**Hand-over after the visit to the rural line operator**

They need a single-pole drop-out fuse cutout for 10 kV, 50 Hz overhead lines. When the fuse blows, the holder must fall open by itself, so that a lineman sees from the ground which pole has failed. Crews also use it as an isolator, from below with a hook stick.

**Electrical**
- 200 A continuous, faults to 8 kA, 110 kV impulse.
- From live metal to the earthed mounting: at least 120 mm of air and 220 mm of creepage.

**Fits their equipment**
- One M12 carriage bolt on a flat, level crossarm bracket.
- Standard button-head links: button 25 mm, tail 8 mm. No more than 44 N of steady pull on the link.
- Conductors of 5 to 14 mm, or an M10 lug. Each may pull with 200 N.
- Hook-stick eyes at least 22 mm clear.
- Their portable load-break tool must hang on it.

**Handling**
- A pull of 60 to 150 N opens it. Sticks slam it shut with 300 N.
- It opens through at least 120 degrees.
- The holder lifts out by stick when it hangs open, and must not jump out at any other time, recoil included.
- Under 8 kg complete, because one person carries it up the pole.

**Surroundings**
- Rain, sleet, −40 to +55 °C, years without a visit. It has to work on the day the fuse blows, and survive the fall.

**Business**
- 20,000 a year. A middle-priced product: it is bought by tender, but an outage costs them more than the cutout.
- The maker is a line-hardware works. Its tube shop can't build one material over another, and assembly is by hand in simple jigs.

# The design

**What the brief really loads**

The cutout has four jobs: insulate, carry 200 A, put out an arc, and fall open. The last is the hardest. The latch must resist a stick's pull of at least 60 N, yet let go by itself when the link melts. I aim for about 100 N. The whole cutout may weigh 8 kg, or 78 N, so the holder's weight alone can never pull it out of such a latch. The melting link has to release something more than itself.

The mechanical cases are a 300 N slam, 200 N on each conductor, and the knock when the holder reaches the end of its fall.

**One porcelain, held at its middle**

One choice is two post insulators on a steel rail. Each post needs the full creepage to earth, so no porcelain is saved, and a rail of 40 x 8 x 380 mm adds about 0.95 kg. I take one porcelain body, 380 mm long, with live metal at both ends and the earthed mounting in the middle. Each half has six sheds, the largest 88 mm across.

Steel inserts are cemented into three cavities. Half-round grooves stop the cement pulling out and flutes stop it turning. The end inserts finish in a flat spade, the middle one in ribs and fins.

The mounting tail is bent 35 degrees. On a level bracket the insulator therefore leans 35 degrees with its top outward. The latch goes at the top and the hinge at the bottom, so the holder falls outward and the tube's open end blows downward.

**A holder that gets shorter**

A rigid holder with a weak latch would fall open, but would miss the 60 N minimum. Instead, a toggle joins the holder to the hinge. It is 57.5 mm between trunnions and pivot and leans 22.5 degrees, which puts the pivot 20 mm off the line from contact pin to trunnions. The latch's 100 N then tries to fold it with 100 N x 0.020 m = 2 N m.

A small flipper stops the fold. Its teeth hook a horn on the holder, and the taut link tail holds the flipper down. When the link melts, a torsion spring throws the flipper away from the tube's mouth, the teeth let go and the toggle folds 28 degrees. That brings the contact pin 15 mm nearer the trunnions. The latch's dimples are under 5 mm deep and the contact follows about 3 mm, so the pin comes free.

The horn pulls on the teeth close to the flipper's pin, so most of its force goes into the pin and little into the link.

**Trunnions that only lift out when hanging**

A closed bearing would keep the holder in, but a stick couldn't remove it. Plain hooks allow removal, but recoil could lift the holder out. I use open slots with a lip across part of each. The lip leaves 9.6 mm. The trunnion is 13 mm, but a notch cuts it to 8 mm in one direction.

With the insulator leaning 35 degrees, a holder with its tube plumb is 180 − 35 = 145 degrees from closed. The tube's weight lies to one side of the trunnions, so at rest the holder stops about 8 degrees short of that. The notch is set for 146 degrees and passes within about 15 degrees of it. Shoulders in the hinge stop the swing at 168 degrees.

**Carrying 200 A across two moving joints**

At the latch, a 12 mm copper pin sits across two fingers of a forked contact. Its neck is 38 x 1.5 mm, so 200 A / 57 mm² = 3.5 A/mm². It has to spring as well as conduct, so it is silvered beryllium copper, backed by a stainless leaf and a coil spring.

At the hinge, two plies of ordinary copper press on cams on the toggle and a stainless leaf behind them keeps up the force as the copper relaxes. The plies have 60 mm² along the fingers and about 48 mm² at the cams, or 4.2 A/mm².

The line terminals are heavier: 30 x 4 mm at the latch (1.7 A/mm²) and 30 x 5 mm at the hinge (1.3 A/mm²). Each has a rocking keeper with two grooves, for conductors of 5 to 9 and 9 to 14 mm. Without the keeper, a lug lies flat on the copper.

**The tube and its lining**

The arc needs a wall that gives off gas, and the blast needs a wall that holds pressure. One fibre tube would do the first job better than the second. I put a fibre liner of 17.5 mm bore inside a glass-epoxy tube of 30 mm, 355 mm long. The shop can't wind one over the other, so the liner slides in with 0.3 mm of play on diameter and epoxy is drawn into the gap under vacuum. A screwed cap closes the top and clamps the link's button.

**Sleet, sticks and tools**

A 3 mm galvanised steel hood covers the latch. Its spread arms guide the holder in, and its two hooks take the load-break tool. The pull ring has a 31 mm bore. The lifting ring on the toggle is 26 mm at its widest circle.

**How each family is made at 20,000 a year**

- The porcelain is turned, slotted and grooved green, then fired. Cement takes up its shrinkage scatter.
- The inserts are drop forged, with draft, and galvanised. The dowel holes are drilled after the zinc, which would otherwise close them.
- Hinge, toggle, ferrules and keepers are investment cast in aluminium bronze, since their hooks, rings and lips would take many milling set-ups. Fits are machined afterwards.
- Hood, terminals, contacts, leaves and flipper are pressed from strip, with bend radii to suit.
- The contact pin is cold headed. The cap and the link's finger nut are turned from brass bar.
- Bolts, nuts, washers, spring pins, the tail stud and the link are bought.

**Order of assembly**

1. Jig the inserts in the porcelain and pour the cement.
2. Bolt hinge, fingers and terminal to one end with a single M10 bolt, then fit the terminal's conductor clamp.
3. Drive two dowels into the other end. Fit the second clamp to the carrier, stack carrier, contact, leaf, spring and hood on the dowels, and bolt.
4. Braze the contact pin into the cap ferrule. Bond liner and ferrules to the tube, drill through, and drive the spring pins.
5. Pin the toggle to the holder and the flipper to the toggle. Load the link and clamp its tail.
6. Hang the holder at 146 degrees and close it.

**Check against the brief**

- *Air, 120 mm:* met. The shortest straight line from the mounting to exposed live metal is about 150 mm.
- *Creepage, 220 mm:* met, over 250 mm.
- *200 A, 8 kA, 110 kV impulse:* to be tested.
- *Bracket, link and conductors:* met. The tail has a 13.5 mm hole for the M12 bolt. The 25 mm button fits the 30 mm cap thread and the link's 8 mm tail the 17.5 mm bore. The clamps take 5 to 14 mm or, on their M10 bolts, a lug.
- *Load-break tool:* the hooks stand about 66 mm apart at their roots; to be tried with the crews' tool.
- *Pull on the link, 44 N:* estimated at 35 N during a slam; to be tested.
- *Conductor pull, 200 N:* met in the terminals with half-hard copper. Pulled at the pad's end, the thinner leg sees 200 x 57 / 80 mm³ = 143 MPa, against a yield of at least 180 MPa (temper R240). Whether the single mounting bolt keeps the cutout from turning under sideways pulls, up to 200 N x 0.255 m = 51 N m from the latch's conductor, is to be tested; if it slips, the tail needs a lip against the bracket.
- *Slam, 300 N:* the carrier sees 300 x 28 / 80 mm³ = 105 MPa; met there on the same condition. The mounting tail takes up to 300 N x 0.195 m = 59 N m, less than the knock at the end of the fall, and is to be tested with it.
- *Eyes, 22 mm:* met, 26 and 31 mm.
- *Opening pull, 60 to 150 N:* estimated at 100 N; to be tested.
- *Swing, 120 degrees:* met, about 137 hanging at rest and 168 at the stop.
- *Holder captive:* the lips provide it by shape, except from about 131 to 161 degrees. There the holder lifts out, as it must when hanging at rest, but the fall and its bounce cross that range too. Both they and recoil are to be tested; if the holder jumps out, wider lips must narrow the range, with the notch set for the 137 degrees at rest.
- *Mass, 8 kg:* met, 6.65 kg.
- *Weather and temperature:* to be tested.
- *Price:* not costed.

Two weak spots remain. The knock at the end of the fall is estimated to bring the steel inserts to about 315 MPa, against a yield of 355. That relies on the give of a flat bracket; on a rigid mount the tail would yield. Before release, the sum has to be redone with the stiffness of the operator's bracket, still to be asked for; if that gives too little, the tail must be thicker than its 9 mm. A drop test on first samples must settle it. The flipper's teeth also have to slide off the horn after years outdoors, so the release needs a trial on weathered samples.

design.py (build123d, millimetres) builds the pieces and their assembly, and ends with product, the parts list, where each made piece names the folder of its shop programs. Its other words: bodies: what moves as one, the first standing still; joins: how the copies of a body hold; joints: a tree, each at 0 in the pose drawn; after: joints that move first; holds_by: the pair that keeps a setting, or hand, or load; stops: copies that meet at the end of a range; followers: pushed along until they touch; springs: their two ends; cables: drawn only; order: each copy with the way it comes from, and how far; show: about six seconds of the product at work; stands: false if it is held, hung or bolted down; mounted: what a wall, door or bench holds; bends: pressed aside as the other moves; in_place: wound, tied or threaded where it sits; limbs: a latch, tab or flap that bends as part of its piece; yearly: how many are made in a year; spec: the ratings, loads, sizes and flows of such a product; turn: leaves its place by turning; tools: tool points with their payload. Part 1 of 2:

FILE: design.py
"""Drop-out fuse cutout, 10 kV, 200 A. It stands hinge end up; on the pole it hangs the other way up, and the holder falls open."""
from math import acos, atan2, cos, degrees, hypot, radians, sin, tan

from build123d import *


# Insulator
HEIGHT = 240  # of its middle
HALF_LENGTH, END_R, END_ROOT_R, END_LENGTH = 190, 35.5, 38.5, 34
CORE_R, BAND_R, BAND_HALF = 29, 40.5, 26
SHED_R, LAST_SHED_R, SHEDS, FIRST_SHED, SHED_PITCH = 44, 39, 6, 45, 19.5
SHED_ROOT, SHED_TIP = 6, 2.2
SLOT_W, SLOT_END, SLOT_DROP = 26, 15.5, 13
CAVITY_D, CAVITY_DEPTH, POCKET_D, POCKET_X, CEMENT_X = 25, 58, 28, -16, 36
FLUTE_R, FLUTE_W = 18, 16  # two flutes keep the cement from turning
END_FLUTE = (19, SLOT_END)  # reach at floor and mouth: it runs out into the slot, with no ledge to trap air in the pour
KEY_R, KEYS = 2.5, (10, 26, 42)  # half-round grooves that keep the cement in, from a cavity's floor

# Inserts
HINGE_ARM, LATCH_ARM = 181, -176  # heights of the end inserts
ROD_D, ROD_BEND, ROOT_LENGTH, ROOT_FLAT, ROOT_T, ROD_DRAFT = 15, 21, 66, 14, 11, 10
PAD_T, PAD_W, PAD_LENGTH, PAD_END = 0.4 * ROD_D, 1.96 * ROD_D, 29, 13
WEDGE_T, WEDGE_W, NUT_SEAT = 11, 31, 22  # the pad thickens toward the rod, to bear the holder's fall; the nut's seat is sunk in it
BOLT_X, BOLT_HOLE = -67, 11
STEM_D, STEM_FROM, STEM_TO = 20, -12, 42
RIB_D, RIB_PITCH, RIBS, FIN_L, FIN_W, FIN_T = 16, 11, 4, 40, 29, 6
TAIL_START, TAIL_ANGLE, TAIL_LENGTH, TAIL_W, TAIL_T = (60, 0, 6), 35, 79, 32, 9
MOUNT_HOLE = 13.5  # for the M12 bolt of a crossarm bracket to IEEE C37.42

# Strips and clamps
CONTACT_T, LEAF_T, LEAF_BEND = 1.5, 0.8, 4.5
TERMINAL_T, TERMINAL_W, LEG_LENGTH, CLAMP_AT, CORNER = 5, 30, 63, 45, 3
TERMINAL_PATH = [(-14, TERMINAL_T / 2), (16.5, TERMINAL_T / 2), (16.5, LEG_LENGTH)]
CLAMP_W, CLAMP_L = 42, 24  # the flat that a conductor lies on
KEEPER_L, KEEPER_T, KEEPER_RIM, TAB_L, TAB_T, TAB_H = 22, 13, 3, 11, 3, 8
GROOVES = [(13, -2, 14), (-10.5, 0, 9)]  # centre and diameter: for conductors of 9 to 14 (50 to 120 mm2) and of 5 to 9
SADDLE_R, SADDLE_H, ROCK, ROCK_HOLE, ROCK_SHIFT = 12, 1.2, 15, 17, 1  # the keeper rocks under its nut until its far edge is down as a heel
CUP_D, CUP_H, CLAMP_BOLT_L, CLAMP_THREAD = 22.3, 5, 35, 26  # carriage bolt ISO 8678 M10
NECK_HOLE, SQUARE_L = 11, 3.6  # its short square neck ends inside the copper, so that a lug lies flat
BOLT_D, BOLT_FLATS, NUT_H, LOCK_T, WASHER_T = 10, 16, 8.4, 2.2, 2

# Hinge, about the trunnions
TRUNNION_X, TRUNNION_Z, TRUNNION_D, SEAT_D, SLOT_LEAN = -118, 209.5, 13, 13.8, 10
CHEEK_IN, CHEEK_OUT, CHEEK_R, CHEEK_END, PANEL_DEPTH, RIM_W = 20, 26, 21, 29, 1.5, 4
FLARE = [(-33, CHEEK_OUT - 2), (-19, CHEEK_IN)]  # leads the toggle in between the cheeks
HINGE_BASE, HINGE_TOP = HINGE_ARM + PAD_T / 2 - TRUNNION_Z, -12.5
HINGE_BOLT, FIT_HOLE = BOLT_X - TRUNNION_X, 10.2  # the bolt sets the fingers to the seats
NECK_X, BOSS_D, FLANGE_T, SKIRT_H = 33, 24, 5, 2
RECESS = [(CHEEK_END, 15), (34, 11, 3)]  # room for the finger nut over the thickest tail
STOP_FOOT, STOP_TOP, STOP_H = 7, 19.2, 3.8  # shoulders inside the cheeks; the tube passes between them
STOP_BACK = [(23, 9.8, 0.5), (16, 9.8, 6), (13, 5.3, 1)]
# A lip under each seat locks the trunnion in; its notch passes the lip only while the holder hangs
HANG, LIP_AT, LIP_T, NOTCH_AT, NOTCH_W = 146, 2.7, 2.5, 1.5, 4.2

# Hinge fingers: two plies of copper and a steel leaf
FINGERS_W, FINGER_GAP, FINGER_LEAF_T, FINGER_BEND = 39, 19, 1.2, 6
FINGER_TOP, FINGER_BACK, FINGER_ROOT, FINGER_TIP, FINGER_TAPER = 5.5, 30, 38, -9, (7, 3.5)

# Toggle, with its length along z
LEAN, TOGGLE_L, BAR_W, FOLD, SWING = 22.5, 57.5, 15, 28, 168
BAR_OUT, BAR_IN, HUB_IN, HUB_LENGTH, KNUCKLE_R = 19.3, 13.5, 9.2, 24, 8.5
CAM_R, CAM_AT = 8.5, (3, -6)  # off centre, so that the fingers start the drop and then let go
BRIDGE_IN, BRIDGE_OUT, BRIDGE_TOP = 5.5, 12, 4.5
RIB_FROM, EAR_R = 10.5, 7.5  # the rib that ties the bars and stops the fold both ways
EYE_LOW, EYE_HIGH, EYE_RIM, RING_T = (23, -58.5, 13), (17, -41.5, 7.5), 4.5, 5.5  # lifting ring: centres and inner radii; clear of the bars for the wax die
PIVOT_D, PIVOT_L, PIVOT_PLAY, SIDE_PLAY, FLIPPER_AT = 6, 35, 0.4, 0.5, 14.5
STUD_AT, STUD_D, STUD_IN, STUD_L, TAIL_SEAT = (10, 0, -17.5), 8, 8, 20, 24  # stud DIN 938 M8
NUT_D, NUT_L, NUT_RIM = 20, 8, 3.5

# Flipper and its spring, about their pin
FLIPPER_T, FLIPPER_W, FLIPPER_TOP, FLIPPER_EAR = 1.2, 17, 9.5, 5.2
FLIPPER_HEEL, FLIPPER_KNEE, FLIPPER_TIP, FLIPPER_DROP = -3, -25, 9.5, 55
GUIDE_L, GUIDE_H = 6, 5.5  # lips that keep the link's tail on the tip
CATCH_X, CATCH_TOP, CATCH_DEPTH = -9, -3, 3  # the horn pulls on the teeth almost in line with the pin, and so spares the link
COIL_WIRE, COIL_R, COIL_PITCH, COIL_TURNS, COIL_LEG, COIL_RISE = 1.5, 4.75, 1.55, 8, 8, 10

# Fuse holder
TUBE_X, TUBE_TOP, TUBE_D, GLUE = -161, 185, 30, 0.3
LINER_D, BORE_D = 22, 17.5
COLLAR_D, COLLAR_FROM, COLLAR_TO, EAR_IN, EAR_SLOT = 35, -5.5, 15.5, 3.4, 9.5  # hinge ferrule, about the pivot's height
COLLAR_PIN = (15.5, 12)  # driven from the far side
MOUTH_Z, FERRULE_D, FERRULE_L, SOCKET = -132, 37, 44, 38  # cap ferrule, about its mouth
NECK_D, NECK_PITCH, NECK_L, RELIEF_D, RELIEF_W = 30, 1.5, 17, 27.6, 4
PULL_AT, PULL_BORE = (-44.5, 14), 31  # for a hook stick
LUG_X, LUG_T, LUG_R, EYE_D = 29, 9, 9.5, 10
LOCK_PINS, LOCK_PIN_D, LOCK_PIN_L, LOCK_BOSS = [(-15.5, -9.5), (-15.5, -27)], 4, 28, 8
CONTACT_PIN_D, CONTACT_PIN_L, PIN_SEAT, PIN_NOSE, PIN_COLLAR = 12, 56, 12.1, 4, (14, 2)
CAP_D, CAP_L, CAP_FLOOR, CAP_FLATS, CAP_FLAT_L = 36, 22, 6, 32, 4
BUTTON_D, BUTTON_T, SHEATH_D, SHEATH_L, LINK_TAIL_D = 25, 3, 13, 150, 8  # button-head link, IEEE C37.42
LOOP_T, TAIL_WASHER_T, TAIL_LOCK_T = 6, 2, 2  # the link's tail, led over the flipper and squeezed round the stud
TUBE_L = TUBE_TOP - MOUTH_Z + SOCKET

# Latch, about its bolt on the face of the insert
LATCH_Z = LATCH_ARM - PAD_T / 2
CARRIER_T, NOSE_X, NOSE_W, NOSE_TOP, RISER_X, RISER_ANGLE, LEG_X, LEG_ANGLE = 4, -53, 38, 28, -18.5, 80, 17.5, 50
DRAINS, DRAIN_D = (-32, -45), 5
PIN_X, PIN_Z = TUBE_X + LUG_X - BOLT_X, 26
LIFT, DIMPLE_ANGLE, CREST, RAMP_ANGLE, RAMP_L, LEAF_RAMP_L = 2, 30, 8, 27, 25.5, 8.5
FORK_W, FORK_ROOT, FORK_WAIST, FORK_OPEN = 54, -54, (-62, 7.5), (-98, 25)
DOWELS, DOWEL_L, DOWEL_HOLE = [(8, 8.5), (8, -8.5)], 16, 4.2  # keep carrier, contact and hood in line with the insert
SPRING_X, SPRING_D, SPRING_WIRE, SPRING_FREE = -44, 22, 2.5, 33
SPRING_SEAT, HOOD_SEAT_H, LEAF_SEAT_H = 16, 2, 0.9  # embossed seats of the spring
HOOD_T, HOOD_X, HOOD_HALF, HOOD_SPREAD, HOOD_L = 3, 17, 16.5, 5, 122
HOOD_SLOT, HOOD_THROAT = (-68, 20), -95  # the slot flares from here on, and centres the cap
HOOK_FROM, HOOK_TO, HOOK_ROOT, HOOK_L, HOOK_R, HOOK_FLARE = 128, 146, -5, 14, 8, 15  # for a portable load-break tool
HOOD_EDGE = [(5, 12), (81, 19), (HOOK_TO, 14)]
HOOD_Z = -CARRIER_T - CONTACT_T - LEAF_T

LOW, HIGH = (Align.CENTER, Align.CENTER, Align.MIN), (Align.CENTER, Align.CENTER, Align.MAX)


def polar(start, length, angle):
    return start[0] + length * cos(radians(angle)), start[1] + length * sin(radians(angle))


def leaning(start, across, along, lean=LEAN):
    """A point measured across and along the toggle, or another line that leans."""
    return polar(polar(start, across, -lean), along, 90 - lean)


ARMS = [Pos(0, 0, HINGE_ARM), Pos(0, 0, LATCH_ARM) * Rot(180, 0, 0)]
PIVOT = polar((TRUNNION_X, TRUNNION_Z), TOGGLE_L, 270 - LEAN)
PIVOT_X = PIVOT[0] - TUBE_X
HEEL_R = hypot(FLIPPER_HEEL, FLIPPER_TOP)
FLIP = degrees(atan2(FLIPPER_TOP, FLIPPER_HEEL) - acos(BRIDGE_IN / HEEL_R)) + LEAN
COIL_ANGLE = 360 * COIL_TURNS + 90 - COIL_RISE + LEAN
COIL_ARM = (FLIPPER_TOP - FLIPPER_T - (COIL_R + COIL_WIRE / 2) * cos(radians(COIL_RISE))) / sin(radians(COIL_RISE))
COIL_L = COIL_PITCH * COIL_ANGLE / 360


def riser(x, low, high):
    return [(x, low), (x - (high - low) / tan(radians(RISER_ANGLE)), high)]


CARRIER_PATH = [polar((LEG_X, -CARRIER_T / 2), LEG_LENGTH, -LEG_ANGLE), (LEG_X, -CARRIER_T / 2),
                *riser(RISER_X, -CARRIER_T / 2, NOSE_TOP - CARRIER_T / 2), (NOSE_X, NOSE_TOP - CARRIER_T / 2)]
LEAF_Z = NOSE_TOP - CARRIER_T - LIFT - CONTACT_T
DIMPLE = (PIN_X, PIN_Z - (CONTACT_PIN_D / 2 + CONTACT_T) / cos(radians(DIMPLE_ANGLE)))
CREST_AT = (PIN_X - CREST, DIMPLE[1] + CREST * tan(radians(DIMPLE_ANGLE)))
LATCH_PATH = [(PAD_END, HOOD_Z + LEAF_T), *riser(RISER_X - CARRIER_T, HOOD_Z + LEAF_T, LEAF_Z),
              (PIN_X + (LEAF_Z - DIMPLE[1]) / tan(radians(DIMPLE_ANGLE)), LEAF_Z), DIMPLE, CREST_AT]  # between contact and leaf
FINGER_X, FINGER_FOOT = CAM_R + CAM_AT[0] + 2 * CONTACT_T, HINGE_TOP + FINGER_LEAF_T
FINGER_KNEE = (FINGER_TOP + FINGER_X * sin(radians(LEAN))) / cos(radians(LEAN))
FINGER_PATH = [(HINGE_BOLT + BOSS_D / 2, FINGER_FOOT), (FINGER_BACK, FINGER_FOOT), (FINGER_BACK, FINGER_TOP),
               leaning((0, 0), FINGER_X, FINGER_KNEE), leaning((0, 0), FINGER_X, FINGER_TIP)]  # between copper and leaf
FLIPPER_PATH = [(FLIPPER_HEEL, FLIPPER_TOP), (FLIPPER_KNEE, FLIPPER_TOP), polar((FLIPPER_KNEE, FLIPPER_TOP), FLIPPER_TIP, 180 + FLIPPER_DROP)]
SPRING_L = LEAF_Z - LEAF_T - HOOD_Z


def rounded(*corners):
    """An outline from corners (x, y) or (x, y, radius)."""
    with BuildSketch() as outline:
        Polygon(*[c[:2] for c in corners], align=None)
        for x, y, radius in (c for c in corners if len(c) == 3):
            fillet(outline.vertices().sort_by_distance((x, y))[0], radius)
    face = outline.face()
    return face if face.normal_at().Z > 0 else -face


def both_sides(half):
    return half + [(x, -y, *radius) for x, y, *radius in reversed(half)]


def strip(path, radius, thickness, width, side=None):
    """A bent strip: its thickness lies to one side of the path, or astride it."""
    with BuildPart() as bent:
        with BuildSketch(Plane.XZ):
            with BuildLine():
                FilletPolyline(*path, radius=radius)
                if side:
                    offset(amount=thickness, side=side)
            make_face() if side else trace(line_width=thickness)
        extrude(amount=width / 2, both=True)
    return bent.part


def egg(low, high, grow=0):
    """Two circles (x, y, radius), the larger first, joined by their tangents."""
    way = degrees(atan2(high[1] - low[1], high[0] - low[0]))
    turn = degrees(acos((low[2] - high[2]) / hypot(high[0] - low[0], high[1] - low[1])))
    with BuildSketch() as shape:
        add(rounded(*[polar(c, c[2] + grow, way + s * turn) for c, s in ((low, -1), (high, -1), (high, 1), (low, 1))]))
        for x, y, radius in (low, high):
            with Locations((x, y)):
                Circle(radius + grow)
    return shape.sketch


def cavity(width, depth, flute=(FLUTE_R, FLUTE_R)):
    """The room for a cement fill, from its floor up."""
    with BuildPart() as room:
        for z, reach in zip((0, depth), flute):
            with BuildSketch(Pos(-FLUTE_R, 0, z)):
                SlotOverall(FLUTE_R + reach, FLUTE_W, align=(Align.MIN, Align.CENTER))
        loft()
        with BuildSketch(Plane.XZ):
            Rectangle(width / 2, depth, align=Align.MIN)
            with Locations(*[(width / 2, z) for z in KEYS]):
                Circle(KEY_R)
        revolve(axis=Axis.Z)
    return room.part


CAVITY_FLOOR, POCKET_FLOOR = Pos(0, 0, -SLOT_DROP - CAVITY_DEPTH), Plane.YZ.offset(POCKET_X)


def make_insulator():
    half = [(BAND_R, BAND_HALF, 9), (CORE_R, BAND_HALF + 6, 3.5)]
    for k in range(SHEDS):
        z, tip = FIRST_SHED + k * SHED_PITCH, SHED_R if k < SHEDS - 1 else LAST_SHED_R
        half += [(CORE_R, z - SHED_ROOT, 3.5), (tip, z - SHED_TIP, 2.5), (tip, z + SHED_TIP, 2.5), (CORE_R, z + SHED_ROOT, 3)]
    half += [(CORE_R, HALF_LENGTH - END_LENGTH - 3, 2), (END_ROOT_R, HALF_LENGTH - END_LENGTH, 4), (END_R, HALF_LENGTH, 5), (0, HALF_LENGTH)]
    with BuildPart() as insulator:
        with BuildSketch(Plane.XZ):
            add(rounded(*both_sides(half)))
        revolve(axis=Axis.Z)
        for end in ARMS:
            with BuildSketch(Plane(end).offset(-SLOT_DROP)):
                SlotCenterPoint((-END_R, 0), (SLOT_END - SLOT_W / 2, 0), SLOT_W)
            extrude(amount=END_LENGTH, mode=Mode.SUBTRACT)
            add(end * CAVITY_FLOOR * cavity(CAVITY_D, CAVITY_DEPTH, END_FLUTE), mode=Mode.SUBTRACT)
        add(POCKET_FLOOR * cavity(POCKET_D, 2 * BAND_R), mode=Mode.SUBTRACT)
    return insulator.part


PAD_TIP = BOLT_X - PAD_END
WEDGE_X, WEDGE_Z, ROD_X = PAD_TIP + PAD_LENGTH, (PAD_T - WEDGE_T) / 2, PAD_TIP + PAD_LENGTH + 1.2 * ROD_D


def make_end_forging():
    root = ROOT_FLAT - ROOT_LENGTH + 1.2 * ROD_D
    with BuildPart() as spade:  # it can neither turn in the cement nor pull out
        with BuildSketch(Plane.XY.offset(root)):
            Circle(ROOT_T / 2)
        with BuildSketch(Plane.XY.offset(ROOT_FLAT - ROOT_LENGTH)) as flat:
            Ellipse(PAD_W / 2, ROOT_T / 2)
        loft()
        extrude(flat.sketch, amount=-ROOT_FLAT)
    with BuildPart() as seat:  # open toward the tip, so that rain runs off
        with BuildSketch(Plane.XY.offset(-PAD_T / 2)):
            SlotCenterPoint((PAD_TIP, 0), (BOLT_X, 0), NUT_SEAT)
        extrude(amount=-PAD_T, taper=-35)
        fillet(seat.faces().sort_by(Axis.Z)[-1].edges(), 2)
    with BuildPart() as insert:
        with BuildLine(Plane.XZ):
            FilletPolyline((0, -ROOT_LENGTH), (0, 0), (ROD_X, 0), radius=ROD_BEND)
        with BuildSketch(Plane.XY.offset(-ROOT_LENGTH)):  # round, with draft up to the dies' parting
            Circle(ROD_D / 2)
            Polygon(*[polar((0, 0), ROD_D / 2 / cos(radians(ROD_DRAFT - abs(turn))), side + turn) for side in (90, 270) for turn in (-ROD_DRAFT, 0, ROD_DRAFT)], align=None)
        sweep()
        add(spade.part)
        with BuildSketch(Plane.YZ.offset(ROD_X).rotated((90, 0, 0))):
            Circle(ROD_D / 2)
        with BuildSketch(Pos(WEDGE_X, 0, WEDGE_Z) * Location(Plane.YZ)) as thick:
            SlotOverall(WEDGE_W, WEDGE_T)
        loft()
        with BuildSketch(Plane.YZ.offset(PAD_TIP)):
            SlotOverall(PAD_W, PAD_T)
        add(thick.sketch)
        loft()
        add(seat.part, mode=Mode.SUBTRACT)
    return insert.part


def make_end_insert():
    with BuildPart() as insert:
        add(make_end_forging())
        with Locations((BOLT_X, 0)):
            Hole(BOLT_HOLE / 2)
            with Locations(*DOWELS):
                Hole(LOCK_PIN_D / 2)
    return insert.part


TAIL = Pos(TAIL_START) * Rot(0, -TAIL_ANGLE, 0)
MOUNT_AT = TAIL_LENGTH - TAIL_W / 2


def make_mounting_insert():
    ribs = [(STEM_FROM + 3 + k * RIB_PITCH + x, d / 2, 3) for k in range(RIBS) for x, d in ((0, STEM_D), (4, STEM_D), (7.5, RIB_D))]
    with BuildPart() as insert:
        with BuildSketch():
            add(rounded((STEM_FROM, 0), *ribs, (STEM_FROM + 3 + RIBS * RIB_PITCH, STEM_D / 2, 3), (STEM_TO, STEM_D / 2), (STEM_TO, 0)))
        revolve(axis=Axis.X)
        with Locations((STEM_FROM + 1 + FIN_L / 2, 0)):  # fins against turning in the cement
            fins = Box(FIN_L, FIN_W, FIN_T, mode=Mode.PRIVATE)
        add(fins.solid().fillet(FIN_T / 2 - 0.5, fins.edges()))
        with BuildSketch(Plane.YZ.offset(STEM_TO)):
            Circle(STEM_D / 2)
        with BuildSketch(Plane(TAIL * Location(Plane.YZ))) as section:
            SlotOverall(TAIL_W, TAIL_T)
        loft()
        extrude(section.sketch, amount=MOUNT_AT)
        with BuildSketch(Plane(TAIL * Pos(MOUNT_AT, 0) * Location(Plane.YZ))):
            SlotOverall(TAIL_W, TAIL_T)
            split(bisect_by=Plane.YZ)
        revolve(axis=Axis.Z.located(TAIL * Pos(MOUNT_AT, 0)), revolution_arc=-180)
        with Locations(TAIL * Pos(MOUNT_AT, 0)):
            Cylinder(MOUNT_HOLE / 2, 2 * TAIL_T, mode=Mode.SUBTRACT)
    return insert.part


def make_end_cement():
    with BuildPart() as cement:
        add(CAVITY_FLOOR * cavity(CAVITY_D, CAVITY_DEPTH, END_FLUTE))  # level with the slot, so that rain runs off
        add(make_end_insert(), mode=Mode.SUBTRACT)
    return cement.part


def make_middle_cement():
    with BuildPart() as cement:
        add(POCKET_FLOOR * cavity(POCKET_D, CEMENT_X - POCKET_X))
        add(make_mounting_insert(), mode=Mode.SUBTRACT)
    return cement.part


STOP_FACE = [leaning((0, 0), BAR_W / 2, along, LEAN + SWING - 180) for along in (STOP_FOOT, STOP_TOP)]


def make_hinge():
    seat, low = SEAT_D / 2, -21

    def slot(across, along):
        return leaning((0, 0), across, along, SLOT_LEAN)

    with BuildPart() as hinge:
        with BuildSketch(Plane.XZ.offset(CHEEK_IN)):
            add(rounded((NECK_X, HINGE_BASE), (NECK_X, HINGE_TOP), (CHEEK_END, 6.5, 5), (-6.5, 27.5, CHEEK_R), (-32, -8.5, 6), (-22, -25.5, 2.5), (-17, -22.5, 2.5),
                        (-23.5, -10, 1.5), (*slot(-seat, -4.5), 2), slot(-seat, 0), slot(seat, 0), (*slot(seat, -9), 8), (-2, low - 1, 2), (CHEEK_END - 10, low, 10)))
            Circle(seat, mode=Mode.SUBTRACT)
        extrude(amount=CHEEK_OUT - CHEEK_IN)
        fillet(hinge.faces().sort_by(Axis.Y)[0].edges().filter_by(lambda edge: edge.center().X < NECK_X - 0.1 and edge.length > 0.01), 0.9)
        with BuildSketch(Plane.XZ.offset(CHEEK_OUT)):  # the sunk panel inside the rim
            add(rounded((CHEEK_END - 2, low + 3, 1.5), (CHEEK_END - RIM_W, 4, 2), (-5.5, 22.5, CHEEK_R - RIM_W), (-25, -6, 1), (-seat, 3), (seat + RIM_W, 0), (seat + RIM_W, -10, 10), (seat, low + 3, 1)))
            Circle(seat + RIM_W, mode=Mode.SUBTRACT)
        extrude(amount=-PANEL_DEPTH, mode=Mode.SUBTRACT)
        fillet(hinge.edges().filter_by_position(Axis.Y, PANEL_DEPTH - CHEEK_OUT - 0.1, PANEL_DEPTH - CHEEK_OUT + 0.1).filter_by(lambda edge: edge.is_interior), 0.8)
        with BuildSketch(Plane.XZ.offset(CHEEK_IN)):  # lip
            add(rounded(slot(LIP_AT, -1), slot(LIP_AT, -19.5), slot(seat + 1, -17), slot(seat + 1, -1)))
            Circle(seat, mode=Mode.SUBTRACT)
        extrude(amount=LIP_T)
        with BuildSketch(Plane.XZ.offset(CHEEK_IN)):
            add(rounded(*[(*corner, 0.5) for corner in STOP_FACE], *STOP_BACK))
        extrude(amount=-STOP_H)
        mirror(about=Plane.XZ)
        with BuildSketch():
            add(rounded(*both_sides(FLARE)))
        extrude(amount=2 * CHEEK_R, both=True, mode=Mode.SUBTRACT)
        with BuildSketch(Plane.XY.offset(HINGE_BASE)):
            add(rounded(*both_sides([*RECESS[::-1], (CHEEK_END, CHEEK_OUT), (NECK_X, CHEEK_OUT), (NECK_X + 6, CHEEK_OUT - 1.5, 2), (NECK_X + 11, BOSS_D / 2, 3),
                                     (HINGE_BOLT + BOSS_D / 2, BOSS_D / 2, 7)])))
        extrude(amount=HINGE_TOP - HINGE_BASE)
        with BuildSketch(Plane.XY.offset(HINGE_BASE - SKIRT_H)):  # flange, with skirts astride the insert
            add(rounded(*both_sides([(NECK_X, PAD_W / 2 + 3), (HINGE_BOLT + 4, PAD_W / 2 + 3, 2)])))
        extrude(amount=SKIRT_H)
        with BuildSketch(Plane.XY.offset(HINGE_BASE)):
            add(rounded(*both_sides([(NECK_X + 2, PAD_W / 2 + 3), (HINGE_BOLT + 4, PAD_W / 2 + 3, 2)])))
        extrude(amount=FLANGE_T)
        fillet(hinge.edges().filter_by_position(Axis.Z, HINGE_BASE + FLANGE_T - 0.1, HINGE_BASE + FLANGE_T + 0.1).filter_by(lambda edge: edge.center().X > NECK_X and edge.is_interior), 0.8)
        with Locations((HINGE_BOLT, 0, HINGE_BASE)):
            Box(2 * BOSS_D, PAD_W + 0.6, SKIRT_H, align=HIGH, mode=Mode.SUBTRACT)
            Hole(FIT_HOLE / 2)
    return hinge.part


FINGER_PLAN = [(HINGE_BOLT - 5, TERMINAL_W / 2, CORNER), (HINGE_BOLT - 10, FINGERS_W / 2, CORNER)]


def make_fingers(thickness, side, beneath=0):
    with BuildPart() as fingers:
        add(strip(FINGER_PATH, FINGER_BEND, beneath + thickness, 2 * FINGERS_W, side))
        if beneath:
            add(strip(FINGER_PATH, FINGER_BEND, beneath, 2 * FINGERS_W, side), mode=Mode.SUBTRACT)
        with BuildSketch():
            add(rounded(*both_sides([(2 * HINGE_BOLT, TERMINAL_W / 2), *FINGER_PLAN, (0, FINGERS_W / 2)])))
            RectangleRounded(2 * FINGER_ROOT, FINGER_GAP, CORNER, mode=Mode.SUBTRACT)
        extrude(amount=CHEEK_R, both=True, mode=Mode.INTERSECT)
        with BuildSketch(Plane(Rot(0, LEAN - 90, 0))):  # the tips taper to pass the link's tail
            add(rounded(*both_sides([(FINGER_TIP + FINGER_TAPER[0], FINGER_GAP / 2), (FINGER_TIP, FINGER_GAP / 2 + FINGER_TAPER[1])])))
        extrude(amount=-CHEEK_R, mode=Mode.SUBTRACT)
        with Locations((HINGE_BOLT, 0)):
            Hole(FIT_HOLE / 2)
    return fingers.part


def make_hinge_contact():
    return make_fingers(CONTACT_T, Side.RIGHT, CONTACT_T)


def make_contact_ply():
    return make_fingers(CONTACT_T, Side.RIGHT)


def make_hinge_leaf():
    return make_fingers(FINGER_LEAF_T, Side.LEFT)


CLAMP_PAD = [(CLAMP_AT - LEG_LENGTH, TERMINAL_W / 2), (-CLAMP_L / 2, CLAMP_W / 2, CORNER), (CLAMP_L / 2, CLAMP_W / 2, CORNER), (LEG_LENGTH - CLAMP_AT, TERMINAL_W / 2)]
TERMINAL_CLAMP = Pos(TERMINAL_PATH[1][0], 0, CLAMP_AT) * Rot(0, 90, 0)
CARRIER_CLAMP = Pos(LEG_X, 0, -CARRIER_T / 2) * Rot(0, LEG_ANGLE, 0) * Pos(CLAMP_AT, 0) * Rot(180, 0, 0)


def make_terminal():
    with BuildPart() as terminal:
        add(strip(TERMINAL_PATH, 1.5 * TERMINAL_T, TERMINAL_T, TERMINAL_W))
        fillet(terminal.edges().filter_by(Axis.Z).group_by(Axis.X)[0], CORNER)
        with BuildSketch(Plane(TERMINAL_CLAMP)):
            add(rounded(*both_sides(CLAMP_PAD)))
        extrude(amount=TERMINAL_T / 2, both=True)
        Hole(BOLT_HOLE / 2)
        with Locations(TERMINAL_CLAMP):
            Box(NECK_HOLE, NECK_HOLE, TERMINAL_T, mode=Mode.SUBTRACT)
    return terminal.part


def make_keeper():
    half = CLAMP_W / 2 + 1
    with BuildPart() as keeper:
        with BuildSketch():
            Rectangle(KEEPER_L, 2 * (half + TAB_T))
        extrude(amount=KEEPER_RIM)
        with BuildSketch(Plane.XY.offset(KEEPER_RIM)):
            Rectangle(KEEPER_L, 2 * (half + TAB_T))
        with BuildSketch(Plane.XY.offset(KEEPER_T - SADDLE_H)):
            Rectangle(KEEPER_L - 2, CLAMP_W - 6)
        loft()
        with BuildSketch(Plane.YZ.shift_origin((0, 0, KEEPER_T - SADDLE_H))):
            with Locations((0, SADDLE_H - SADDLE_R)):
                Circle(SADDLE_R)
            split(bisect_by=Plane.ZX)
        extrude(amount=KEEPER_L / 2 - 1, both=True)
        with Locations((0, half + TAB_T / 2), (0, -half - TAB_T / 2)):
            Box(TAB_L, TAB_T, TAB_H, align=HIGH)
        for y, z, d in GROOVES:
            with Locations((0, y, z)):
                Cylinder(d / 2, KEEPER_L, rotation=(0, 90, 0), mode=Mode.SUBTRACT)
        with BuildSketch(Pos(0, ROCK_SHIFT)):
            SlotOverall(ROCK_HOLE, BOLT_HOLE, rotation=90)
        extrude(amount=KEEPER_T + 1, mode=Mode.SUBTRACT)
        with Locations(Pos(0, 0, KEEPER_T - SADDLE_R) * Rot(-ROCK, 0, 0) * Pos(0, ROCK_SHIFT, SADDLE_R - 0.1)):
            Cylinder(KEEPER_L / 2 - 1.5, KEEPER_T, align=LOW, mode=Mode.SUBTRACT)  # room for the washer over the thickest conductor
    return keeper.part


CARRIER_PLAN = [(NOSE_X, NOSE_W / 2, CORNER), (DRAINS[0] - 2, NOSE_W / 2, CORNER), (DRAINS[0] + 4, TERMINAL_W / 2, CORNER)]


def make_carrier():
    with BuildPart() as carrier:
        add(strip(CARRIER_PATH, 1.5 * CARRIER_T, CARRIER_T, 2 * NOSE_W))
        with BuildSketch():
            add(rounded(*both_sides(CARRIER_PLAN + [(2 * LEG_LENGTH, TERMINAL_W / 2)])))
        extrude(amount=LEG_LENGTH, both=True, mode=Mode.INTERSECT)
        with BuildSketch(Plane(CARRIER_CLAMP)):
            add(rounded(*both_sides(CLAMP_PAD)))
        extrude(amount=CARRIER_T / 2, both=True)
        with Locations(*DOWELS):
            Hole(DOWEL_HOLE / 2)
        Hole(BOLT_HOLE / 2)
        with Locations(*[(x, 0) for x in DRAINS]):
            Hole(DRAIN_D / 2)
        with Locations(CARRIER_CLAMP):
            Box(NECK_HOLE, NECK_HOLE, CARRIER_T, mode=Mode.SUBTRACT)
    return carrier.part


def latch_path(ramp):
    return LATCH_PATH + [polar(CREST_AT, ramp, 180 + RAMP_ANGLE)]


FORK_FOOT = [(PAD_END, HOOD_HALF), (-PAD_END, NOSE_W / 2)]
FORK_PLAN = [(DRAINS[0] - 2, NOSE_W / 2, CORNER), (FORK_ROOT - 2, FORK_W / 2, CORNER)]


def make_fork(ramp, thickness, side):
    far = PIN_X - 2 * RAMP_L
    with BuildPart() as fork:
        add(strip(latch_path(ramp), LEAF_BEND, thickness, 2 * FORK_W, side))
        with BuildSketch():
            add(rounded(*both_sides([*FORK_FOOT, *FORK_PLAN, (far, FORK_W / 2), (far, FORK_OPEN[1]), FORK_OPEN, FORK_WAIST, (FORK_ROOT, FORK_WAIST[1], CORNER)])))
        extrude(amount=2 * NOSE_TOP, both=True, mode=Mode.INTERSECT)
        Hole(BOLT_HOLE / 2)
        with Locations(*DOWELS):
            Hole(DOWEL_HOLE / 2)
    return fork.part


def make_latch_contact():
    return make_fork(RAMP_L, CONTACT_T, Side.RIGHT)


def make_latch_leaf():
    with BuildPart() as leaf:
        add(make_fork(LEAF_RAMP_L, LEAF_T, Side.LEFT))
        for sink, mode in ((0, Mode.ADD), (LEAF_T, Mode.SUBTRACT)):
            with Locations(Pos(SPRING_X, 0, LEAF_Z - LEAF_T + sink) * Rot(180, 0, 0)):
                Cone(SPRING_SEAT / 2, SPRING_SEAT / 2 - LEAF_SEAT_H, LEAF_SEAT_H, align=LOW, mode=mode)
    return leaf.part


HOOD_FOLD = Pos(HOOD_X, HOOD_HALF) * Rot(0, 0, 180 - HOOD_SPREAD)  # x along the fold, -y outward
HOOD_END = polar((HOOD_X, HOOD_HALF), HOOD_L, 180 - HOOD_SPREAD)
HOOD_WEB = [(HOOD_X, HOOD_HALF), HOOD_END, (HOOD_THROAT, HOOD_SLOT[1], 8), (*HOOD_SLOT, 14)]
HOOD_SIDE = [(0, HOOD_T), (*HOOD_EDGE[0], 3), (*HOOD_EDGE[1], 30), (*HOOD_EDGE[2], 7), (HOOK_TO, HOOD_T), (HOOK_FROM, HOOD_T),
             (HOOK_FROM, 2 * HOOD_T, 2.5), (HOOD_L, 2 * HOOD_T, 2.5), (HOOD_L, HOOD_T)]
HOOK_PATH = [(0, HOOD_T), (0, HOOK_ROOT), polar((0, HOOK_ROOT), HOOK_L, 270 - HOOK_FLARE)]


def make_hood():
    with BuildPart() as side:
        with Locations(Pos((HOOK_FROM + HOOK_TO) / 2, -1.5 * HOOD_T) * Rot(0, 0, 90)):
            add(strip(HOOK_PATH, 1.5 * HOOD_T, HOOD_T, HOOK_TO - HOOK_FROM))
        fillet(side.edges().filter_by(lambda edge: edge.length < HOOD_T + 0.1).group_by(Axis.Z)[0], HOOK_R)
        with BuildSketch(Plane.XZ.offset(HOOD_T)):
            add(rounded(*HOOD_SIDE))
        extrude(amount=HOOD_T)
        with BuildSketch(Plane.YZ):
            with BuildLine():
                CenterArc((0, HOOD_T), 1.5 * HOOD_T, 180, 90)
            trace(line_width=HOOD_T)
        extrude(amount=HOOD_L, dir=(1, 0, 0))
    with BuildPart() as hood:
        add(HOOD_FOLD * side.part)
        mirror(about=Plane.XZ)
        with BuildSketch():
            add(rounded(*both_sides(HOOD_WEB)))
        extrude(amount=-HOOD_T)
        for sink, mode in ((0, Mode.ADD), (HOOD_T, Mode.SUBTRACT)):
            with Locations((SPRING_X, 0, -sink)):
                Cone(SPRING_SEAT / 2, SPRING_SEAT / 2 - HOOD_SEAT_H, HOOD_SEAT_H, align=LOW, mode=mode)
        Hole(BOLT_HOLE / 2)
        with Locations(*DOWELS):
            Hole(DOWEL_HOLE / 2)
    return hood.part


def make_sleeve(outside, inside, length):
    with BuildPart() as sleeve:
        Cylinder(outside / 2, length, align=LOW)
        Hole(inside / 2)
    return sleeve.part


def make_latch_spring():
    return make_sleeve(SPRING_D, SPRING_D - 2 * SPRING_WIRE, SPRING_L)


TUBE_PINS = [*[(x, SOCKET + z) for x, z in LOCK_PINS], (COLLAR_PIN[0], SOCKET - MOUTH_Z + PIVOT[1] + COLLAR_PIN[1])]


def make_tube():
    with BuildPart() as tube:
        add(make_sleeve(TUBE_D, LINER_D, TUBE_L))
        with BuildSketch(Plane.XZ):
            with Locations(*TUBE_PINS):
                Circle(LOCK_PIN_D / 2)
        extrude(amount=TUBE_D, both=True, mode=Mode.SUBTRACT)
    return tube.part


def make_liner():
    return make_sleeve(LINER_D - GLUE, BORE_D, TUBE_L)


CONTACT_PIN_Z = LATCH_Z + PIN_Z - MOUTH_Z


def make_cap_ferrule():
    pull_r = (PULL_BORE + RING_T) / 2
    with BuildPart() as ferrule:
        with BuildSketch(Plane.XZ):  # the web of the pull ring
            add(rounded((-TUBE_D / 2, -3), (-22, -3, 2.5), polar(PULL_AT, pull_r + 1.5, 5), PULL_AT, polar(PULL_AT, pull_r + 1.5, 275), (-36, -8, 6), (-TUBE_D / 2, -26)))
            with Locations(PULL_AT):
                Circle(pull_r, mode=Mode.SUBTRACT)
        extrude(amount=RING_T / 2 - 0.5, both=True)
        with Locations(Plane.XZ * Pos(PULL_AT)):
            Torus(pull_r, RING_T / 2)
        with BuildSketch(Plane.XZ):  # lug, with the eye and the contact pin's seat
            add(egg((LUG_X, CONTACT_PIN_Z, LUG_R), (LUG_X, -1, LUG_R - 2)))
            add(rounded((TUBE_D / 2, -1), (LUG_X, -1), (LUG_X, CONTACT_PIN_Z - LUG_R + 1), (23, CONTACT_PIN_Z - LUG_R, 3), (22, -SOCKET, 2), (TUBE_D / 2, -SOCKET)))
        extrude(amount=LUG_T / 2, both=True)
        with Locations(Plane.XZ * Pos(LUG_X, -1)):
            Cylinder(LUG_R + 0.5, LUG_T + 3)
        fillet(ferrule.edges().filter_by(GeomType.CIRCLE).filter_by(lambda edge: abs(edge.arc_center.Y) > LUG_T / 2 + 1), 1.4)
        Cylinder(FERRULE_D / 2, FERRULE_L, align=HIGH)
        fillet(ferrule.edges().filter_by(Axis.Z).filter_by(lambda edge: abs(edge.center().Y) > 1 and edge.is_interior), 0.9)
        Cylinder(RELIEF_D / 2, FERRULE_L + RELIEF_W, align=HIGH)
        with Locations((0, 0, -FERRULE_L - RELIEF_W)):
            Cylinder(NECK_D / 2, NECK_L - RELIEF_W, align=HIGH)
        chamfer(ferrule.edges().sort_by(Axis.Z)[0], 1)
        with Locations(Plane.XZ):
            with Locations(*LOCK_PINS):
                Cylinder(LOCK_BOSS / 2, LOCK_PIN_L)
                Hole(LOCK_PIN_D / 2)
            with Locations((LUG_X, CONTACT_PIN_Z)):
                Hole(PIN_SEAT / 2)
            with Locations((LUG_X, -1)):
                Hole(EYE_D / 2)
        Cylinder((TUBE_D + GLUE) / 2, SOCKET, align=HIGH, mode=Mode.SUBTRACT)
        Hole(BORE_D / 2)
    return ferrule.part


def make_contact_pin():
    with BuildPart() as pin:
        Cylinder(CONTACT_PIN_D / 2, CONTACT_PIN_L)
        fillet(pin.edges().filter_by(GeomType.CIRCLE), PIN_NOSE)
        with Locations((0, 0, -LUG_T / 2)):
            Cylinder(PIN_COLLAR[0] / 2, PIN_COLLAR[1], align=HIGH)  # sets it in the lug for brazing
    return pin.part


def make_cap():
    with BuildPart() as cap:
        Cylinder(CAP_D / 2, CAP_L, align=LOW)
        chamfer(cap.edges().filter_by(GeomType.CIRCLE), 0.8)
        with Locations((0, 0, CAP_FLOOR)):
            Cylinder(NECK_D / 2, CAP_L, align=LOW, mode=Mode.SUBTRACT)
        with Locations((CAP_FLATS, 0), (-CAP_FLATS, 0)):
            Box(CAP_FLATS, CAP_D, CAP_FLAT_L, align=LOW, mode=Mode.SUBTRACT)  # spanner flats
    return cap.part


def make_hinge_ferrule():
    pivot, horn = (PIVOT_X, 0), TOGGLE_L - HUB_LENGTH - 1
    heel = polar(polar(pivot, RIB_FROM, 90 - LEAN - FOLD), 4.5, -LEAN - FOLD)
    with BuildPart() as ferrule:
        with BuildSketch(Plane.XZ):  # the horn bears on the toggle's rib when closed, the heels when folded
            add(rounded((0, COLLAR_FROM), (PIVOT_X - EAR_R, COLLAR_FROM), (PIVOT_X, -EAR_R + 0.1), leaning(pivot, EAR_R, 0), heel, leaning(pivot, 1.5, RIB_FROM - 1), leaning(pivot, 0, RIB_FROM - 1),
                        leaning(pivot, 0, horn), (*leaning(pivot, -5.5, horn), 1), (COLLAR_D / 2 + 1, COLLAR_TO, 1), (0, COLLAR_TO)))
            with Locations(pivot):
                Circle(EAR_R)
        extrude(amount=BAR_IN - SIDE_PLAY, both=True)
        with BuildSketch(Plane.XZ):  # the beak that the flipper's teeth hook
            with Locations(leaning(pivot, 0, TOGGLE_L - FLIPPER_AT)):
                add(rounded((CATCH_X, CATCH_TOP, 0.5), (CATCH_X + 3.2, CATCH_TOP, 1), leaning((0, 0), 0, -7.5), leaning((0, 0), 0, -12), (CATCH_X, -10)))
        extrude(amount=HUB_IN - SIDE_PLAY, both=True)
        with Locations((PIVOT_X, 0, EAR_SLOT)):
            Box(COLLAR_D, 2 * EAR_IN, COLLAR_D, align=HIGH, mode=Mode.SUBTRACT)
        with BuildSketch(Plane.XZ):
            add(rounded((0, COLLAR_FROM), (COLLAR_D / 2, COLLAR_FROM, 0.8), (COLLAR_D / 2, COLLAR_TO, 0.8), (0, COLLAR_TO)))
        revolve(axis=Axis.Z)
        Hole((TUBE_D + GLUE) / 2)
        with Locations(Plane.XZ * Pos(pivot)):
            Hole((PIVOT_D + PIVOT_PLAY) / 2)
        with Locations(Plane.XZ * Pos(*COLLAR_PIN, DOWEL_L / 2)):
            Cylinder(LOCK_PIN_D / 2, COLLAR_D, align=HIGH, mode=Mode.SUBTRACT)
    return ferrule.part


STUD = Rot(0, -LEAN, 0) * Pos(STUD_AT) * Rot(0, 90, 0)
NOTCH_ANGLE = HANG + LEAN - SLOT_LEAN


def make_toggle():
    with BuildPart() as toggle:
        with Locations(STUD):  # seat of the link's tail
            Cylinder(TAIL_SEAT / 2, TAIL_SEAT, align=HIGH)
        split(bisect_by=Plane.YZ.offset(BRIDGE_IN))
        with BuildSketch(Plane.XZ):  # lifting ring
            add(egg(EYE_LOW, EYE_HIGH, EYE_RIM))
            add(egg(EYE_LOW, EYE_HIGH), mode=Mode.SUBTRACT)
        extrude(amount=RING_T / 2, both=True)
        fillet(toggle.faces().filter_by(Axis.Y).edges(), 1.5)
        with BuildSketch(Plane.XZ):
            add(rounded((BRIDGE_IN, -HUB_LENGTH + 3), (BRIDGE_IN, EYE_HIGH[1]), (EYE_HIGH[0] - 6.5, EYE_HIGH[1] + 6.5), (EYE_HIGH[0] + 2, EYE_HIGH[1] + 9.5), (EYE_HIGH[0] - 2, -HUB_LENGTH + 3)))
        extrude(amount=RING_T / 2, both=True)
        with BuildSketch(Plane.XZ.offset(BAR_IN)):
            SlotCenterPoint((0, -TOGGLE_L / 2), (0, 0), BAR_W)
            with Locations((0, -TOGGLE_L)):
                Circle(KNUCKLE_R)
        extrude(amount=BAR_OUT - BAR_IN)
        fillet(toggle.faces().sort_by(Axis.Y)[0].edges(), 1)
        with BuildSketch(Plane.XZ.offset(HUB_IN)):
            Rectangle(BAR_W, HUB_LENGTH, align=(Align.CENTER, Align.MAX))
            Circle(BAR_W / 2)
            with Locations(CAM_AT):
                Circle(CAM_R)
        extrude(amount=BAR_OUT - HUB_IN)
        with BuildSketch(Plane.XZ.offset(BAR_OUT)):
            Circle(TRUNNION_D / 2)
        extrude(amount=CHEEK_OUT + 1 - BAR_OUT)
        chamfer(toggle.edges().sort_by(Axis.Y)[0], 0.8)
        with BuildSketch(Plane.XZ.offset(BAR_OUT)):  # notch
            with PolarLocations(NOTCH_AT, 1, NOTCH_ANGLE):
                Rectangle(TRUNNION_D, BAR_W, align=(Align.MIN, Align.CENTER))
        extrude(amount=NOTCH_W, mode=Mode.SUBTRACT)
        mirror(about=Plane.XZ)
        with BuildSketch(Plane.XZ):  # bridge
            add(rounded((BRIDGE_IN, -BRIDGE_TOP), (BRIDGE_OUT, -BRIDGE_TOP), (BRIDGE_OUT, -HUB_LENGTH, 1), (BRIDGE_IN, -HUB_LENGTH)))
        extrude(amount=HUB_IN, both=True)
        with BuildSketch(Plane.XZ):  # rib
            with Locations((0, RIB_FROM - TOGGLE_L)):
                Rectangle(BAR_W / 2, TOGGLE_L - RIB_FROM - HUB_LENGTH, align=Align.MIN)
        extrude(amount=BAR_OUT, both=True)
        with Locations(Plane.XZ * Pos(0, -TOGGLE_L), Plane.XZ * Pos(0, -FLIPPER_AT)):
            Hole(PIVOT_D / 2)
        with Locations(STUD):
            Hole(STUD_D / 2, 2 * STUD_IN)
    return toggle.part


TOOTH = (CATCH_X - 0.1, CATCH_TOP - CATCH_DEPTH)
FLIPPER_EAR_OUTLINE = [(FLIPPER_HEEL, FLIPPER_TOP - 2 * FLIPPER_T), (FLIPPER_HEEL, FLIPPER_EAR, 0.6),
                       *[(x * FLIPPER_EAR, z * FLIPPER_EAR, FLIPPER_EAR - 0.1) for x, z in ((1, 1), (1, -1), (-1, -1))], (-FLIPPER_EAR, 1, 1), (TOOTH[0], 1, 1.5),
                       (*TOOTH, 0.6), (TOOTH[0] - 5, TOOTH[1], 1.5), (FLIPPER_KNEE + 3.5, 3, 2), (FLIPPER_KNEE + 3.5, FLIPPER_TOP - 2 * FLIPPER_T)]
FLIPPER_WEB = FLIPPER_W - 4 * FLIPPER_T
GUIDE_OUTLINE = [(GUIDE_L, FLIPPER_T), (GUIDE_L, GUIDE_H, 2.5), (0, GUIDE_H, 2.5), (0, FLIPPER_T)]


def make_flipper():
    with BuildPart() as guide:  # about the tip
        with BuildSketch(Plane.XZ.offset(FLIPPER_W / 2)):
            add(rounded(*GUIDE_OUTLINE))
        extrude(amount=-FLIPPER_T)
        with BuildSketch(Plane.YZ):
            with BuildLine():
                CenterArc((-FLIPPER_WEB / 2, FLIPPER_T), 1.5 * FLIPPER_T, 180, 90)
            trace(line_width=FLIPPER_T)
        extrude(amount=GUIDE_L, dir=(1, 0, 0))
    with BuildPart() as flipper:
        with BuildSketch(Plane.XZ.offset(FLIPPER_W / 2)):
            add(rounded(*FLIPPER_EAR_OUTLINE))
            Circle((PIVOT_D + PIVOT_PLAY) / 2, mode=Mode.SUBTRACT)
        extrude(amount=-FLIPPER_T)
        with BuildSketch(Plane.YZ.offset(FLIPPER_HEEL)):
            with BuildLine():
                CenterArc((-FLIPPER_WEB / 2, FLIPPER_TOP - 2 * FLIPPER_T), 1.5 * FLIPPER_T, 90, 90)
            trace(line_width=FLIPPER_T)
        extrude(amount=FLIPPER_HEEL - FLIPPER_EAR_OUTLINE[-1][0], dir=(-1, 0, 0))
        add(Pos(FLIPPER_PATH[-1][0], 0, FLIPPER_PATH[-1][1]) * Rot(0, -FLIPPER_DROP, 0) * guide.part)
        mirror(about=Plane.XZ)
        add(strip(FLIPPER_PATH, LEAF_BEND, FLIPPER_T, FLIPPER_WEB, Side.LEFT))
    return flipper.part


def make_flipper_spring():
    """About z: its short leg lies on the toggle's bridge, its long one under the flipper."""
    with BuildPart() as spring:
        with BuildLine():
            coil = Helix(COIL_PITCH, COIL_L, COIL_R)
            leg = Line(coil @ 0 - (0, COIL_LEG), coil @ 0)
            PolarLine(coil @ 1, COIL_ARM, COIL_ANGLE + 90)
        with BuildSketch(Plane(leg @ 0, z_dir=leg % 0)):
            Circle(COIL_WIRE / 2)
        sweep(is_frenet=True)
    return spring.part


def make_finger_nut():
    with BuildPart() as nut:
        Cylinder(NUT_D / 2, NUT_RIM, align=LOW)  # knurled
        with BuildSketch():
            RegularPolygon(BOLT_FLATS / 2, 6, major_radius=False)  # for the same spanner as the clamps
        extrude(amount=NUT_L)
        Hole(STUD_D / 2)
    return nut.part


def make_fuse_link():
    with BuildPart() as link:
        Cylinder(BUTTON_D / 2, BUTTON_T, align=HIGH)
        Cylinder(SHEATH_D / 2, SHEATH_L, align=LOW)
    return link.part


def make_link_tail():
    with BuildPart() as loop:
        add(make_sleeve(STUD_D + 2 * LINK_TAIL_D, STUD_D + 0.2, LOOP_T))
        fillet(loop.edges().filter_by(GeomType.CIRCLE), 1.5)
    return loop.part


def make_hex(flats, height):
    with BuildPart() as head:
        with BuildSketch():
            RegularPolygon(flats / 2, 6, major_radius=False)
        extrude(amount=height)
        with BuildSketch(Plane.XZ):
            Polygon((0, 0), (flats / 2, 0), (flats / 2 + 1.7, 1), (flats / 2 + 1.7, height - 1), (flats / 2, height), (0, height), align=None)
        revolve(axis=Axis.Z, mode=Mode.INTERSECT)
    return head.part


def make_bolt(length):
    with BuildPart() as bolt:
        Cylinder(BOLT_D / 2, length, align=HIGH)
        chamfer(bolt.edges().sort_by(Axis.Z)[0], 0.6)
        add(make_hex(BOLT_FLATS, 6.4))
    return bolt.part


def make_nut():
    with BuildPart() as nut:
        add(make_hex(BOLT_FLATS, NUT_H))
        Hole(BOLT_D / 2)
    return nut.part


def make_clamp_bolt():
    dome = (CUP_D**2 / 4 + CUP_H**2) / (2 * CUP_H)
    with BuildPart() as bolt:
        with Locations((0, 0, CUP_H - dome)):
            Sphere(dome)
        split(bisect_by=Plane.XY)
        Box(BOLT_D, BOLT_D, SQUARE_L, align=HIGH)
        Cylinder(4.5, CLAMP_BOLT_L, align=HIGH)
        with Locations((0, 0, -CLAMP_BOLT_L)):
            Cylinder(BOLT_D / 2, CLAMP_THREAD, align=LOW)
        chamfer(bolt.edges().sort_by(Axis.Z)[0], 0.9)
    return bolt.part


def make_spring_washer(outside, inside, thickness):
    with BuildPart() as washer:
        add(make_sleeve(outside, inside, thickness))
        with Locations(Location((outside / 2, 0, thickness / 2), (30, 0, 0))):
            Box(outside, 0.5, 4 * thickness, mode=Mode.SUBTRACT)
    return washer.part


def make_spring_pin(d, length):
    """As it sits, squeezed to its hole."""
    with BuildPart() as pin:
        Cylinder(d / 2, length)
        chamfer(pin.edges().filter_by(GeomType.CIRCLE), d / 10)
        Hole(0.3 * d)
        with Locations((0, -d / 2)):
            Box(0.12 * d, d, length, mode=Mode.SUBTRACT)
    return pin.part


def make_stud():
    with BuildPart() as stud:
        with Locations((0, 0, -STUD_IN)):
            Cylinder(STUD_D / 2, STUD_IN + STUD_L, align=LOW)
        chamfer(stud.edges().filter_by(GeomType.CIRCLE), 0.6)
    return stud.part

# Places
UP, ACROSS, OVER = Pos(0, 0, HEIGHT), Rot(90, 0, 0), Rot(180, 0, 0)
AT_HINGE = UP * Pos(TRUNNION_X, 0, TRUNNION_Z)
AT_TERMINAL = AT_HINGE * Pos(HINGE_BOLT, 0, FINGER_FOOT + 2 * CONTACT_T)
AT_LATCH = UP * Pos(BOLT_X, 0, LATCH_Z)
AT_TOGGLE = AT_HINGE * Rot(0, LEAN, 0)
AT_PIVOT = AT_TOGGLE * Pos(0, 0, -TOGGLE_L)
AT_FLIPPER = AT_TOGGLE * Pos(0, 0, -FLIPPER_AT) * Rot(0, -LEAN, 0)
AT_COIL = AT_FLIPPER * Rot(0, LEAN, 0) * ACROSS * Pos(0, 0, -COIL_L / 2)
AT_STUD = AT_TOGGLE * STUD
AT_MOUTH = UP * Pos(TUBE_X, 0, MOUTH_Z)
AT_COLLAR = UP * Pos(TUBE_X, 0, PIVOT[1])
AT_BUTTON = AT_MOUTH * Pos(0, 0, -FERRULE_L - NECK_L)
AT_DOWELS = [*[AT_LATCH * Pos(x, y, PAD_T - 0.5 - DOWEL_L / 2) for x, y in DOWELS], AT_COLLAR * ACROSS * Pos(COLLAR_PIN)]
CLAMPS = [(AT_TERMINAL * TERMINAL_CLAMP, TERMINAL_T / 2), (AT_LATCH * CARRIER_CLAMP, CARRIER_T / 2)]
LOCKS = [UP * Pos(BOLT_X, 0, HINGE_ARM - PAD_T / 2) * OVER, AT_LATCH * Pos(0, 0, PAD_T + WASHER_T), *[at * Pos(0, 0, half + KEEPER_T) for at, half in CLAMPS]]

if __name__ == "__main__":
    end_insert, end_cement, keeper, clamp_bolt = make_end_insert(), make_end_cement(), make_keeper(), make_clamp_bolt()
    nut, spring_washer = make_nut(), make_spring_washer(18.1, 10.2, LOCK_T)
    pivot_pin, lock_pin, dowel = make_spring_pin(PIVOT_D, PIVOT_L), make_spring_pin(LOCK_PIN_D, LOCK_PIN_L), make_spring_pin(LOCK_PIN_D, DOWEL_L)
    assembly = Compound(children=[
        UP * make_insulator(),  # Insulator-1
        *[UP * at * end_insert for at in ARMS],  # End insert
        *[UP * at * end_cement for at in ARMS],  # End cement
        UP * make_mounting_insert(),  # Mounting insert-1
        UP * make_middle_cement(),  # Middle cement-1
        AT_HINGE * make_hinge(),  # Hinge-1
        AT_HINGE * make_hinge_leaf(),  # Hinge leaf-1
        AT_HINGE * make_contact_ply(),  # Contact ply-1
        AT_HINGE * make_hinge_contact(),  # Hinge contact-1
        AT_TERMINAL * make_terminal(),  # Terminal-1
        AT_TERMINAL * Pos(0, 0, TERMINAL_T) * make_bolt(40),  # Hinge bolt-1
        *[at * dowel for at in AT_DOWELS],  # Dowel
        AT_LATCH * make_carrier(),  # Carrier-1
        AT_LATCH * make_latch_contact(),  # Latch contact-1
        AT_LATCH * make_latch_leaf(),  # Latch leaf-1
        AT_LATCH * Pos(SPRING_X, 0, HOOD_Z) * make_latch_spring(),  # Latch spring-1
        AT_LATCH * Pos(0, 0, HOOD_Z) * make_hood(),  # Hood-1
        AT_LATCH * Pos(0, 0, HOOD_Z - HOOD_T) * OVER * make_bolt(30),  # Hood bolt-1
        AT_LATCH * Pos(0, 0, PAD_T) * make_sleeve(20, 10.5, WASHER_T),  # Washer-1
        *[at * Pos(0, 0, half) * keeper for at, half in CLAMPS],  # Keeper
        *[at * Pos(0, 0, -half) * OVER * clamp_bolt for at, half in CLAMPS],  # Clamp bolt
        *[at * spring_washer for at in LOCKS],  # Spring washer
        *[at * Pos(0, 0, LOCK_T) * nut for at in LOCKS],  # Nut
        AT_MOUTH * Pos(0, 0, -SOCKET) * make_tube(),  # Fuse tube-1
        AT_MOUTH * Pos(0, 0, -SOCKET) * make_liner(),  # Liner-1
        AT_MOUTH * make_cap_ferrule(),  # Cap ferrule-1
        *[AT_MOUTH * Pos(x, 0, z) * ACROSS * lock_pin for x, z in LOCK_PINS],  # Lock pin
        AT_MOUTH * Pos(LUG_X, 0, CONTACT_PIN_Z) * ACROSS * make_contact_pin(),  # Contact pin-1
        AT_BUTTON * make_fuse_link(),  # Fuse link-1
        AT_BUTTON * Pos(0, 0, -BUTTON_T - CAP_FLOOR) * make_cap(),  # Cap-1
        AT_COLLAR * make_hinge_ferrule(),  # Hinge ferrule-1
        AT_TOGGLE * make_toggle(),  # Toggle-1
        *[at * ACROSS * pivot_pin for at in (AT_PIVOT, AT_FLIPPER)],  # Pivot pin
        AT_FLIPPER * make_flipper(),  # Flipper-1
        AT_COIL * make_flipper_spring(),  # Flipper spring-1
        AT_STUD * make_stud(),  # Tail stud-1
        AT_STUD * make_link_tail(),  # Link tail-1
        AT_STUD * Pos(0, 0, LOOP_T) * make_sleeve(TAIL_SEAT, 8.4, TAIL_WASHER_T),  # Tail washer-1
        AT_STUD * Pos(0, 0, LOOP_T + TAIL_WASHER_T) * make_spring_washer(14.8, 8.1, TAIL_LOCK_T),  # Tail spring washer-1
        AT_STUD * Pos(0, 0, LOOP_T + TAIL_WASHER_T + TAIL_LOCK_T) * make_finger_nut(),  # Finger nut-1
    ])


def at(place, x=0, y=0, z=0):
    return [round(v, 3) for v in (place * Pos(x, y, z)).position]


def way(place, z=1):
    return [round(v, 5) for v in Plane(place).z_dir * z]


def made(folder, material, finish, **more):
    return {"folder": folder, "material": material, "finish": finish, **more}


def thread(male, d, pitch, start, end):
    return [{"male": male, "d": d, "pitch": pitch, "from": [0, 0, start], "to": [0, 0, end]}]


def put(copy, way, travel=60):
    return {"put": [copy], "from": way, "travel": travel}
